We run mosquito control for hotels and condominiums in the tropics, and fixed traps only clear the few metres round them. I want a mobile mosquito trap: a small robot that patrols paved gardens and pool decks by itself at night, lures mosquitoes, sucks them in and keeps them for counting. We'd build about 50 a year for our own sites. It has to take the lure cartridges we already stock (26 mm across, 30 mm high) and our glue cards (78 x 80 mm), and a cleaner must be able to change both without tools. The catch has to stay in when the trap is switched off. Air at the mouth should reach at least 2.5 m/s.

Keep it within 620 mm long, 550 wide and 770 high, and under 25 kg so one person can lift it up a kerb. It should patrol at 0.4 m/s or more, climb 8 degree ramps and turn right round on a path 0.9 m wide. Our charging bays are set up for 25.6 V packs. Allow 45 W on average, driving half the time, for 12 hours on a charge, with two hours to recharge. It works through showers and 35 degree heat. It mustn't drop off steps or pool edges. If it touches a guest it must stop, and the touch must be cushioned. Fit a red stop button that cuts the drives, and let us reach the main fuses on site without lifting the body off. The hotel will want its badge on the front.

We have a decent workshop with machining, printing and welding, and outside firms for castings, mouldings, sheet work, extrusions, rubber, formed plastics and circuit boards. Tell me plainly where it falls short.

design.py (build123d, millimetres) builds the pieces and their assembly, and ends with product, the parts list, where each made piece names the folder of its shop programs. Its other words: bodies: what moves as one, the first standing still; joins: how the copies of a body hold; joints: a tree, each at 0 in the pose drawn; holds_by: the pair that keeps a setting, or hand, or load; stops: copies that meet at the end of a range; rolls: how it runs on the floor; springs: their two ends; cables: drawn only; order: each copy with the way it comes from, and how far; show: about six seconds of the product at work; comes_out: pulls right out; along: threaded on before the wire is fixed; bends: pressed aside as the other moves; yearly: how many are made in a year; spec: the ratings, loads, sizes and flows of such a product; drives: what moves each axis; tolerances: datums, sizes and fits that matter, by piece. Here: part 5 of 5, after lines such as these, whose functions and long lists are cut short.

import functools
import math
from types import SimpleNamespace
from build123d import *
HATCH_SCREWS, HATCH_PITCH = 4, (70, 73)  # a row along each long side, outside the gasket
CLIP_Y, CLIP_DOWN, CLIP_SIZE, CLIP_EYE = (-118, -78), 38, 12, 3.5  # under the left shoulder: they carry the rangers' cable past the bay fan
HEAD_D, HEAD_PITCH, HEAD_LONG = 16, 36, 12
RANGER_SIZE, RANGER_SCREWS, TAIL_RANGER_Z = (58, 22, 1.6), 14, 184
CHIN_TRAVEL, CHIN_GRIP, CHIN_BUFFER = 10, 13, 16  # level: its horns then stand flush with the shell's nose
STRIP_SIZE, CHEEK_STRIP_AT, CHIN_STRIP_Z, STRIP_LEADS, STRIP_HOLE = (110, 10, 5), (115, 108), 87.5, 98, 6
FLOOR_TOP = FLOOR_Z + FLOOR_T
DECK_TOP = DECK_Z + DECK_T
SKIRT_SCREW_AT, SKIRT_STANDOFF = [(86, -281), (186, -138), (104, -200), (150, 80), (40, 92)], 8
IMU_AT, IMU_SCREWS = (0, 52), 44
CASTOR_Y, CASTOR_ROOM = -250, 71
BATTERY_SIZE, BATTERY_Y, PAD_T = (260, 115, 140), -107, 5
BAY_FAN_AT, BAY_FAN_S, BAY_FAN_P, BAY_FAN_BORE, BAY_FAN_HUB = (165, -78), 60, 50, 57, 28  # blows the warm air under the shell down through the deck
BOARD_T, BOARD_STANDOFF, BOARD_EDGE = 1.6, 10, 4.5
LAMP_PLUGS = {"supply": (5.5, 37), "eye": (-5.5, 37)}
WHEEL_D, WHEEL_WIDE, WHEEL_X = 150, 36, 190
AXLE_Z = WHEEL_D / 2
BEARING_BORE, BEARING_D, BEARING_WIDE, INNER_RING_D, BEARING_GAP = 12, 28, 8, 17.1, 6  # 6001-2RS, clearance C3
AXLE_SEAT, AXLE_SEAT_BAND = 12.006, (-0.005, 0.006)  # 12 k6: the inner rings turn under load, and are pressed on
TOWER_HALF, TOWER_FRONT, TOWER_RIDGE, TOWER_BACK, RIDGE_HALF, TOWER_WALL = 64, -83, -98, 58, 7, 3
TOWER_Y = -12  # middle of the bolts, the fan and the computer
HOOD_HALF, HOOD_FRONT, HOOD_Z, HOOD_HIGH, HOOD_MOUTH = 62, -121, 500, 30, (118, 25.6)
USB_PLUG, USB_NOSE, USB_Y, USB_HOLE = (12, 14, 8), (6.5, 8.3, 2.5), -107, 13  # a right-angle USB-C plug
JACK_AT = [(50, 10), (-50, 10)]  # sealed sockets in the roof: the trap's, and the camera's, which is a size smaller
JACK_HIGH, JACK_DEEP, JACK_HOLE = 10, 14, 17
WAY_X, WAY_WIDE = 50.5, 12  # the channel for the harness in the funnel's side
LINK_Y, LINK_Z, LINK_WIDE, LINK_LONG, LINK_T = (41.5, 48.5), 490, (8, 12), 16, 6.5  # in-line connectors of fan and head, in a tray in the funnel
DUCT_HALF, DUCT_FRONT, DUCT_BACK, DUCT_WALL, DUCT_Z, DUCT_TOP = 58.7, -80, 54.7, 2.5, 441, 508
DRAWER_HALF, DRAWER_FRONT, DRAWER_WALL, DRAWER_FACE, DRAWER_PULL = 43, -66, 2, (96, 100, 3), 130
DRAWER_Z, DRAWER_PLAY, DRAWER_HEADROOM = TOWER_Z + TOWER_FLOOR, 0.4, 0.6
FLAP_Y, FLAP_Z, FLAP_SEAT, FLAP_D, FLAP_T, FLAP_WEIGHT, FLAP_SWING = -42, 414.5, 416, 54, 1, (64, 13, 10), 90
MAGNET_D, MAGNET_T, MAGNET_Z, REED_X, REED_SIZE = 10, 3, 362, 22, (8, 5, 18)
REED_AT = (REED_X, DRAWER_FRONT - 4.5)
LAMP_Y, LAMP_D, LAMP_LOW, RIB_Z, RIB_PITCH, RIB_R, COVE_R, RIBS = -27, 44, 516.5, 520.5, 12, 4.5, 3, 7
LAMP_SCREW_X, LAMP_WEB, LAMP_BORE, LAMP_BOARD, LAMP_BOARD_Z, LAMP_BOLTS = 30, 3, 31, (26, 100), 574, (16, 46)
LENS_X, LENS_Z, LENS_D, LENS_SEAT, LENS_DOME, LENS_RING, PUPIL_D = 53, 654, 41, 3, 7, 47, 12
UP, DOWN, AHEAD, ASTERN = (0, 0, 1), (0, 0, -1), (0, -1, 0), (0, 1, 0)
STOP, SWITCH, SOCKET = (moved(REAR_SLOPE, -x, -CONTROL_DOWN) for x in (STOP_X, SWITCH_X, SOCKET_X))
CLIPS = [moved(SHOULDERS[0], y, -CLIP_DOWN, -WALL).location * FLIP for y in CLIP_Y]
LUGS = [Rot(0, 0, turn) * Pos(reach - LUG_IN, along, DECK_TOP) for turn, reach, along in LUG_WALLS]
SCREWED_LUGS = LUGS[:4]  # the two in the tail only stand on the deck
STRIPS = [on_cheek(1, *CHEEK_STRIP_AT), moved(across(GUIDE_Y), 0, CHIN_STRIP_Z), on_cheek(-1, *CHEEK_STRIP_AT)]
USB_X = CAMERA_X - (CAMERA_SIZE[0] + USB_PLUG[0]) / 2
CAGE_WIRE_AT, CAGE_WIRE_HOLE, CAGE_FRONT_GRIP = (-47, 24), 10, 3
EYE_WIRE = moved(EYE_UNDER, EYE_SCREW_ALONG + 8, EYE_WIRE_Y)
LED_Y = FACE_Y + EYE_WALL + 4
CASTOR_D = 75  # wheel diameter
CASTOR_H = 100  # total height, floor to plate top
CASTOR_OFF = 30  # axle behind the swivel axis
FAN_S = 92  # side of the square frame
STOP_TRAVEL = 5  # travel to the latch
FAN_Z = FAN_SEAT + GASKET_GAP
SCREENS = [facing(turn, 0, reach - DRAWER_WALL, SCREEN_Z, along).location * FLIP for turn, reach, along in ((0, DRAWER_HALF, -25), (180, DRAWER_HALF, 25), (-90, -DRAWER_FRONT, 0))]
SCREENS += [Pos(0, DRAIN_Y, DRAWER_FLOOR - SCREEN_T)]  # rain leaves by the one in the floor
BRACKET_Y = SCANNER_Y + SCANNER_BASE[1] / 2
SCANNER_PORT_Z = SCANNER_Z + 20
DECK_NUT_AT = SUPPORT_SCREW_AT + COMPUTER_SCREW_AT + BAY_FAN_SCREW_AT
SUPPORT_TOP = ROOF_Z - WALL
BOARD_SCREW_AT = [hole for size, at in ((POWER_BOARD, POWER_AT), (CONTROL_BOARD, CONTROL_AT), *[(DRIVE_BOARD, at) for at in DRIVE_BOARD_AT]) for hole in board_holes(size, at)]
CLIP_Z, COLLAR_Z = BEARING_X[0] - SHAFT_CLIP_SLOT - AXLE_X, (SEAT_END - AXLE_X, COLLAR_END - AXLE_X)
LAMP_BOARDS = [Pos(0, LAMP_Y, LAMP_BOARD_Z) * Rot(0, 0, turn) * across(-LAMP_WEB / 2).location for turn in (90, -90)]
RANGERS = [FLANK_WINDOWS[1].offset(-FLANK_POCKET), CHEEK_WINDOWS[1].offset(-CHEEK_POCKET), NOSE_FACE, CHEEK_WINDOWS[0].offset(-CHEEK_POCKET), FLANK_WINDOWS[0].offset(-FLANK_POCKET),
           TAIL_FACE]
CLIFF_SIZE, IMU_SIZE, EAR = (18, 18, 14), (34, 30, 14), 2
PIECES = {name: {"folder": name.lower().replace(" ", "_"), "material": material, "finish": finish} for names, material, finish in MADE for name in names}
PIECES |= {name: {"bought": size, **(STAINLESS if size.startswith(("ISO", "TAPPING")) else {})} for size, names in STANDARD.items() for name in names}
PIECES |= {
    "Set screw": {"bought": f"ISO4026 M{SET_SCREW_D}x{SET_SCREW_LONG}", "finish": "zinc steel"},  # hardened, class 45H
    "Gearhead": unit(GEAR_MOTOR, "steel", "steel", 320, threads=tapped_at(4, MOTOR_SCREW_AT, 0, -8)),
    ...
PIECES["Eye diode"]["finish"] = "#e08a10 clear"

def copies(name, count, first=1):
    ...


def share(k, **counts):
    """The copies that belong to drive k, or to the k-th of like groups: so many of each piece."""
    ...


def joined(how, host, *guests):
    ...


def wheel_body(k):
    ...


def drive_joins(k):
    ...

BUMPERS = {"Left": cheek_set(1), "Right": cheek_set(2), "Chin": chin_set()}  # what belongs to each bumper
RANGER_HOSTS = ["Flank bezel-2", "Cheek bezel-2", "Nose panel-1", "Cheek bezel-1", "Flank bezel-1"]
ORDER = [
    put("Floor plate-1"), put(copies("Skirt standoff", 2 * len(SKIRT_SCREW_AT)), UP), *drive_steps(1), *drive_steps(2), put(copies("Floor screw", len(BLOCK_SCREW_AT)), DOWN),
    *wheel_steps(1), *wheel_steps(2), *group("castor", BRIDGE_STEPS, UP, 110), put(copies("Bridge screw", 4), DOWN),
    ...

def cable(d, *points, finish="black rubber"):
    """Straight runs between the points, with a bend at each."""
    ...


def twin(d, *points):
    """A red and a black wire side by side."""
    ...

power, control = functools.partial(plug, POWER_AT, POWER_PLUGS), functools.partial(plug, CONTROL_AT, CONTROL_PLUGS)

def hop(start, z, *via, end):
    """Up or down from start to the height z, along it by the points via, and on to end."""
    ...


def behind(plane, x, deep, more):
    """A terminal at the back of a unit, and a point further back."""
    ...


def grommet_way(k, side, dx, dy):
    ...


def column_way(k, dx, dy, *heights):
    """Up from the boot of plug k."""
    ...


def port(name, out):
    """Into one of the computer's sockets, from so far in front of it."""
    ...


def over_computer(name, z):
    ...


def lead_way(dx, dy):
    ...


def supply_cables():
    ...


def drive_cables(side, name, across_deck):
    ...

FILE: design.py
def sensor_cables():
    def to_scanner(way, dz):
        z = SCANNER_PORT_Z + dz
        return [(*way[:2], z), (-BATTERY_SIZE[0] / 2 - 7, -38, z), (-BATTERY_SIZE[0] / 2 - 7, -177, z), (0, -177, z), (0, BRACKET_Y + 12, z)]

    feed, data, inertial = (grommet_way(0, -1, dx, dy) for dx, dy in ((-3, 3), (-3, -3), (3, -3)))
    ends = [[behind(ranger, x, HEAD_LONG + 7, 14) for x in (-HEAD_PITCH / 2, HEAD_PITCH / 2)] for ranger in RANGERS]
    clipped = [(clip * Pos(end * 16, 0, CLIP_EYE)).position for clip, end in zip(CLIPS, (-1, 1))]
    drop = RANGERS[-2].from_local_coords((-HEAD_PITCH / 2, 0, -HEAD_LONG - 30))
    past_fan = [*clipped, (drop.X, drop.Y, clipped[1].Z), drop]
    leads = [[behind(strip, side * STRIP_LEADS / 2, 0, 18) for side in (-1, 1)] for strip in STRIPS[::-1]]
    return [
        cable(3.5, *hop(power("scanner"), 262, (-92, 66), end=feed)[:-1], *to_scanner(feed, 3)),
        cable(3.5, *port("scanner", 34)[::-1], (-95, -104, 246), (*data[:2], 246), *to_scanner(data, -3)),
        cable(3.5, *port("inertial", 40)[::-1], (-100, -112, 254), (*inertial[:2], 254), *hop(inertial, 118, end=(*IMU_AT, FLOOR_TOP + IMU_SIZE[2]))[1:]),
        cable(3, power("rangers"), (*power("rangers")[:2], 252), (-100, 118, 250), (-125, 60, 292), (-160, 0, 292), *ends[0][0][::-1]),
        *[cable(3, *before[1], *after[0][::-1]) for before, after in zip(ends[:-3], ends[1:-2])],
        cable(3, *ends[-3][1], *past_fan, ends[-2][0][0]),
        cable(3, *hop(power("tail ranger"), 246, end=lead_way(0, -7))[:-1], (*lead_way(0, -7)[:2], TAIL_RANGER_Z), *ends[-1][0][::-1]),
        cable(2.5, *hop(control("bumpers"), 240, end=grommet_way(0, -1, 0, 0))[:-1], (*grommet_way(0, -1, 0, 0)[:2], 122), *[(-BATTERY_SIZE[0] / 2 - 7, y, 122) for y in (-38, -165)],
              *leads[0][0][::-1]),
        *[cable(2.5, *before[1], *after[0][::-1]) for before, after in zip(leads, leads[1:])],
    ]


def column_cables():
    def lamp(k, name, out):
        return [(LAMP_BOARDS[k] * Pos(*LAMP_PLUGS[name], BOARD_T + z)).position for z in (out, 0)]

    def eye(side):
        points = [EYE_WIRE.from_local_coords((0, 0, z)) for z in (13, -14)] + [(LENS_X, LED_Y + 30, LENS_Z), (LENS_X, LED_Y + 5, LENS_Z)]
        return [(side * x, y, z) for x, y, z in points]

    def link(k, end, out):
        return [(end * (LINK_LONG + more), LINK_Y[k], LINK_Z + LINK_WIDE[k] / 2) for more in (out, 0)]

    lamp_z, way_x, way_y, drop_y = LAMP_BOARD_Z + LAMP_PLUGS["supply"][1], WAY_X + 2.5, JACK_AT[0][1], DUCT_FRONT - 3
    trap_jack, camera_jack = ((*at, SUPPORT_TOP - JACK_DEEP) for at in JACK_AT)
    fork = (-25, 5, lamp_z + 2)
    return [
        cable(3.5, camera_jack, (*camera_jack[:2], 288), *over_computer("camera", 288)),
        cable(4.5, *hop(control("column"), 282, (-92, -30), end=trap_jack)),
        cable(3.5, *column_way(1, 0, 0, 400), (-51, -50, 400), (-51, -72, 408), (USB_X, drop_y, 428), (USB_X, drop_y, HOOD_Z), (USB_X, USB_Y + USB_PLUG[1] / 2, HOOD_Z)),
        *twin(1.2, *column_way(0, -2, -1, 392), (WAY_X - 3, REED_AT[1], 392), (*REED_AT, 392), (*REED_AT, MAGNET_Z + REED_SIZE[2] / 2)),
        *twin(1.4, *column_way(0, 1, -2.5, 400), (way_x, way_y - 3, 420), (way_x, way_y - 3, DUCT_TOP + 5), (38, 20, DUCT_TOP + 5), (34, 36, DUCT_TOP + 1), *link(0, 1, 14)),
        cable(3, *column_way(0, 0.5, 2, 400), (way_x, way_y + 2.5, 420), (way_x, way_y + 2.5, DUCT_TOP + 9), (50, 34, DUCT_TOP + 9), *link(1, 1, 30)),
        *twin(1.4, *link(0, -1, 14)[::-1], (-52, 38, FAN_Z + 8), (-53, TOWER_Y, FAN_Z + 1), (-FAN_S / 2, TOWER_Y, FAN_Z + 1)),
        cable(3, *link(1, -1, 31)[::-1], (*CAGE_WIRE_AT, DUCT_TOP + 6), (*CAGE_WIRE_AT, lamp_z + 4), fork),
        *twin(1.2, fork, (18, -4, lamp_z + 1), *lamp(0, "supply", 15)),
        *twin(1.2, fork, (-23, -15, lamp_z + 5), *lamp(1, "supply", 19)),
        *twin(1, *lamp(0, "eye", 14)[::-1], *eye(1)),
        *twin(1, *lamp(1, "eye", 11)[::-1], (-14, LAMP_Y - 12, lamp_z + 6), *eye(-1)),
    ]


product = {
    "name": "Mosquito-trapping robot",
    "yearly": 50,
    "pieces": PIECES,
    "bodies": {
        "chassis": ["Floor plate-1"], "left wheel": wheel_body(1), "right wheel": wheel_body(2),
        "castor fork": ["Castor fork-1"], "castor wheel": ["Castor wheel-1"], "fan rotor": ["Fan rotor-1"], "bay fan rotor": ["Bay fan rotor-1"], "stop head": ["Stop head-1"],
        "drawer": ["Drawer-1", *copies("Screen", len(SCREENS)), *copies("Drawer magnet", 2), "Glue card-1", "Scent lure-1", "Drawer lid-1", "Flap pin-1"], "flap": ["Flap-1"],
        **{f"{side.lower()} bumper": [f"{side} bumper-1", *bumper.screws, *bumper.washers, *bumper.nuts] for side, bumper in BUMPERS.items()},
    },
    "joins": [
        *drive_joins(1), *drive_joins(2),
        *joined("press", "Floor plate-1", *copies("Skirt standoff", 2 * len(SKIRT_SCREW_AT))), *joined("press", "Castor bridge-1", *copies("Bridge nut", 4)),
        *joined("press", "Scanner bracket-1", *copies("Bracket nut", 2)), *joined("press", "Battery tray-1", *copies("Tray nut", 4)),
        *joined("press", "Deck-1", *copies("Deck nut", len(DECK_NUT_AT)), *copies("Board standoff", len(BOARD_SCREW_AT))), *joined("press", "Shelf-1", *copies("Shelf nut", 2)),
        *joined("press", "Column support-1", *copies("Support nut", 4)), *joined("press", "Grille-1", *copies("Grille nut", 4)),
        # Inserts are knurled and melted in with a hot tip
        *joined("press", "Column-1", *copies("Column insert", 2)), *joined("press", "Funnel-1", *copies("Fan insert", 4)), *joined("press", "Neck-1", *copies("Neck insert", 4)),
        *joined("press", "Left eye-1", *share(1, Eye_insert=2)), *joined("press", "Right eye-1", *share(2, Eye_insert=2)),
        *[[insert, lug, "press"] for insert, lug in zip(copies("Lug insert", len(SCREWED_LUGS)), copies("Shell lug", len(SCREWED_LUGS)))],
        *[join for k in (1, 2) for join in joined("press", f"Hatch lug-{k}", *share(k, Hatch_insert=HATCH_SCREWS))],
        # Each plug latches or grips in its socket, and a hand frees it
        ["Column plug-1", "Roof socket-1", "press"], ["Camera plug-1", "Camera socket-1", "press"], ["USB plug-1", "Depth camera-1", "press"],
        *[join for name in ("Fan", "Head") for join in ([f"{name} lead plug-1", f"{name} lead socket-1", "press"], [f"{name} lead socket-1", "Funnel-1", "rests"])],
        *joined("glue", "Shell-1", *RANGER_HOSTS, *copies("Shell lug", len(LUGS)), *copies("Hatch lug", 2), *copies("Cable clip", len(CLIPS)), "Emblem ring-1"), ["Emblem disc-1", "Emblem ring-1", "glue"],
        *joined("glue", "Skirt-1", "Grille frame-1", "Tail mount-1", "Chin guide-1"),
        *[join for bumper in BUMPERS.values() for join in ([bumper.strip, bumper.base, "glue"], [bumper.buffer, bumper.strip, "glue"])],
        ["Battery pad-1", "Battery tray-1", "glue"], ["Fan pad-1", "Funnel-1", "glue"], ["Hatch gasket-1", "Hatch-1", "glue"], ["Lamp guard-1", "Lamp carrier-1", "glue"],
        *joined("glue", "Column-1", *copies("Pane", 2), "Catch magnet-1", "Reed switch-1"), *joined("glue", "Cage-1", *copies("Cage nut", 2)),
        *joined("glue", "Drawer-1", *copies("Screen", len(SCREENS)), *copies("Drawer magnet", 2)), *joined("rests", "Drawer-1", "Glue card-1", "Scent lure-1", "Drawer lid-1"),
        ["Flap pin-1", "Drawer lid-1", "glue"], ["Funnel-1", "Column-1", "rests"],
        *joined("glue", "Neck-1", *copies("Eye gasket", 2)), *joined("glue", "Left face-1", "Lens-1", "Eye diode-1"), *joined("glue", "Right face-1", "Lens-2", "Eye diode-2"),
        ["Left face-1", "Left eye-1", "snap"], ["Right face-1", "Right eye-1", "snap"],
        *joined("tie", "Battery-1", *copies("Battery strap", 2)),  # drawn tight through a cam buckle
    ],
    "joints": [
        *[{"name": name, "type": "hinge", "on": "chassis", "moves": name, "at": [side * WHEEL_X, 0, AXLE_Z], "axis": [1, 0, 0]} for name, side in (("left wheel", 1), ("right wheel", -1))],
        {"name": "castor swivel", "type": "hinge", "on": "chassis", "moves": "castor fork", "at": [0, CASTOR_Y, CASTOR_H], "axis": list(UP)},
        {"name": "castor wheel", "type": "hinge", "on": "castor fork", "moves": "castor wheel", "at": [0, CASTOR_Y + CASTOR_OFF, CASTOR_D / 2], "axis": [1, 0, 0]},
        {"name": "fan", "type": "hinge", "on": "chassis", "moves": "fan rotor", "at": [0, TOWER_Y, FAN_Z], "axis": list(UP)},
        {"name": "bay fan", "type": "hinge", "on": "chassis", "moves": "bay fan rotor", "at": [*BAY_FAN_AT, DECK_TOP], "axis": list(UP)},
        {"name": "drawer", "type": "slide", "on": "chassis", "moves": "drawer", "at": [0, TOWER_BACK, DRAWER_Z], "axis": list(ASTERN), "range": [0, DRAWER_PULL],
         "comes_out": True, "holds_by": ["Catch magnet-1", "Drawer magnet-1"]},
        {"name": "stop button", "type": "slide", "on": "chassis", "moves": "stop head", "at": list(STOP.origin), "axis": list(-STOP.z_dir), "range": [0, STOP_TRAVEL],
         "holds_by": ["Stop body-1", "Stop head-1"]},
        {"name": "flap", "type": "hinge", "on": "drawer", "moves": "flap", "at": [0, FLAP_Y, FLAP_Z], "axis": [-1, 0, 0], "range": [0, FLAP_SWING], "holds_by": "load"},
        *[{"name": f"{side.lower()} bumper", "type": "slide", "on": "chassis", "moves": f"{side.lower()} bumper", "at": list(strip.origin), "axis": list(-strip.z_dir),
           "range": [0, BUMPERS[side].travel]} for side, strip in zip(("Left", "Chin", "Right"), STRIPS)],
    ],
    "stops": [
        {"joint": "drawer", "at": 0, "between": ["Drawer-1", "Column-1"]},
        *[{"joint": "flap", "at": angle, "between": ["Flap-1", "Drawer lid-1"]} for angle in (0, FLAP_SWING)],
        *[{"joint": f"{side.lower()} bumper", "at": at, "between": [copy, bumper.base]}
          for side, bumper in BUMPERS.items() for at, copy in ((0, bumper.washers[0]), (bumper.travel, f"{side} bumper-1"))],
    ],
    "springs": [{"copy": copy, "from": ["chassis", list(guide.origin)], "to": [f"{side.lower()} bumper", list(guide.offset(bumper.fitted).origin)]}
                for side, bumper in BUMPERS.items() for copy, guide in zip(bumper.springs, bumper.guides)],
    # The chin closes its strip in the first 2 mm, and its interrupt halts the drives. At the motors' 0.5 m/s the robot would carry 2.6 J: over the chin's stroke the buffer takes 2.0 J of them
    # at 440 N at most, strip and springs 0.3 J, and the drives the rest. The controller holds it to 0.4 m/s, and to 0.15 down ramps and wherever scanner, camera or rangers see something near
    "bends": [[bumper.buffer, f"{side} bumper-1"] for side, bumper in BUMPERS.items()],
    # 20.5 kg on an 8 degree ramp, speeding up at 0.5 m/s2, ask 1.6 N m of each wheel; the drive board's 3 A limit gives the peak
    "drives": [
        *[{"joint": name, "by": [f"Gearhead-{k}", f"Motor shaft-{k}"], "rated": 2.5, "peak": 5, "speed": 384, "brake": True} for k, name in ((1, "left wheel"), (2, "right wheel"))],
        {"joint": "fan", "by": ["Fan frame-1", "Fan rotor-1"], "rated": 0.005, "peak": 0.01, "speed": 16800},
        {"joint": "bay fan", "by": ["Bay fan frame-1", "Bay fan rotor-1"], "rated": 0.001, "peak": 0.002, "speed": 21600},
    ],
    "rolls": {"along": list(AHEAD), "wheels": [["left wheel", "Tyre-1"], ["right wheel", "Tyre-2"], ["castor wheel", "Castor wheel-1"]]},
    # Rails
    #   25.6 V  battery, by its XT60 lead to the power board's 20 A fuse, and out and back through the main switch
    #   29.2 V  charge, 15 A, behind the same fuse: the charger feeds its relay's coil, which closes when the plug grounds the pilot pin, so a pack that is flat
    #           or switched off takes a charge; a second relay breaks the stop circuit while the plug is in
    #   25.6 V  drive rail, 2 x 3 A peak, by a 7.5 A fuse and two relays in series, each with its coil on one contact of the stop button;
    #           the first charges the capacitors through 10 ohms before the second closes
    #   25.6 V  brake rail, 2 x 0.3 A, through the button's second contact and the first relay; a diode keeps the coasting motors from feeding it
    #   12 V    4 A synchronous converter on the power board, behind a 3 A fuse: computer with camera 1.45 A, scanner 0.35 A, bay fan 0.08 A,
    #           and through the control board's two 0.75 A fuses the column (fan 0.22 A, lamp boards 0.2 A) and the 5 V rail.
    #           The controller parks the robot at 24 V; the converter stops under 22.7 V, which sheds every load, and starts again at 24.7 V
    #   5 V     converter on the control board, 0.35 A: controller and encoders, and behind a 0.5 A fuse rangers and cliff sensors; each drive board makes its own for the Hall sensors
    # Each motor, its Hall sensors and its brake: three cables from its drive board; the brake closes when the brake rail drops
    # Each encoder, the three cliff sensors of each side, the chain of contact strips with its 8k2 end resistor, and the reed switch: a cable to the control board
    # The chain of strips also interrupts the controller
    # The shell's five rangers in a chain, the tail's ranger, the stop button and the bay fan: a cable each to the power board, which passes bus and stop signal on
    # Fan and lamp boards: two transistors of the control board, which its controller turns off when the reed switch opens; each eye diode hangs on a lamp board
    # Reed switch, fan and lamp boards share one roof socket, and the camera has the smaller one
    # Depth camera, scanner, inertial unit and control board: USB to the computer, which also feeds camera and inertial unit
    # A board's plug fits only sockets with its own voltage and pin-out
    # Cables end at the boards' sockets; those plugs' housings, the ties and the slack for lifting column, head, deck and skirt are left out
    "cables": [*supply_cables(), *drive_cables(1, "left", [(90, 15)]), *drive_cables(-1, "right", []), *sensor_cables(), *column_cables()],
    "tolerances": {"Axle": {"features": [{"at": [AXLE_SEAT / 2, 0, COLLAR_Z[0] - BEARING_WIDE / 2], "size": list(AXLE_SEAT_BAND), "ra": 0.8}]}},
    "order": ORDER,
    "show": [
        {"light": True, "seconds": 0.5},
        {"move": {"flap": 70, "fan": 720, "bay fan": 720}, "seconds": 0.4},
        {"move": {"roll": 700, "fan": 4320, "bay fan": 4320}, "seconds": 2.2, "steady": True},
        {"move": {"chin bumper": CHIN_TRAVEL}, "seconds": 0.2},
        {"move": {"chin bumper": 0, "castor swivel": 180, "roll": 500, "fan": 5760, "bay fan": 5760}, "seconds": 1},
        {"move": {"flap": 0}, "seconds": 0.3},
        {"move": {"drawer": DRAWER_PULL - 30}, "seconds": 1},
        {"move": {"drawer": 0}, "seconds": 0.8},
    ],
    "spec": {"size": [554, 510, 692], "grams": 20500, "volts": 25.6, "watts": 45, "run_hours": 12},
}
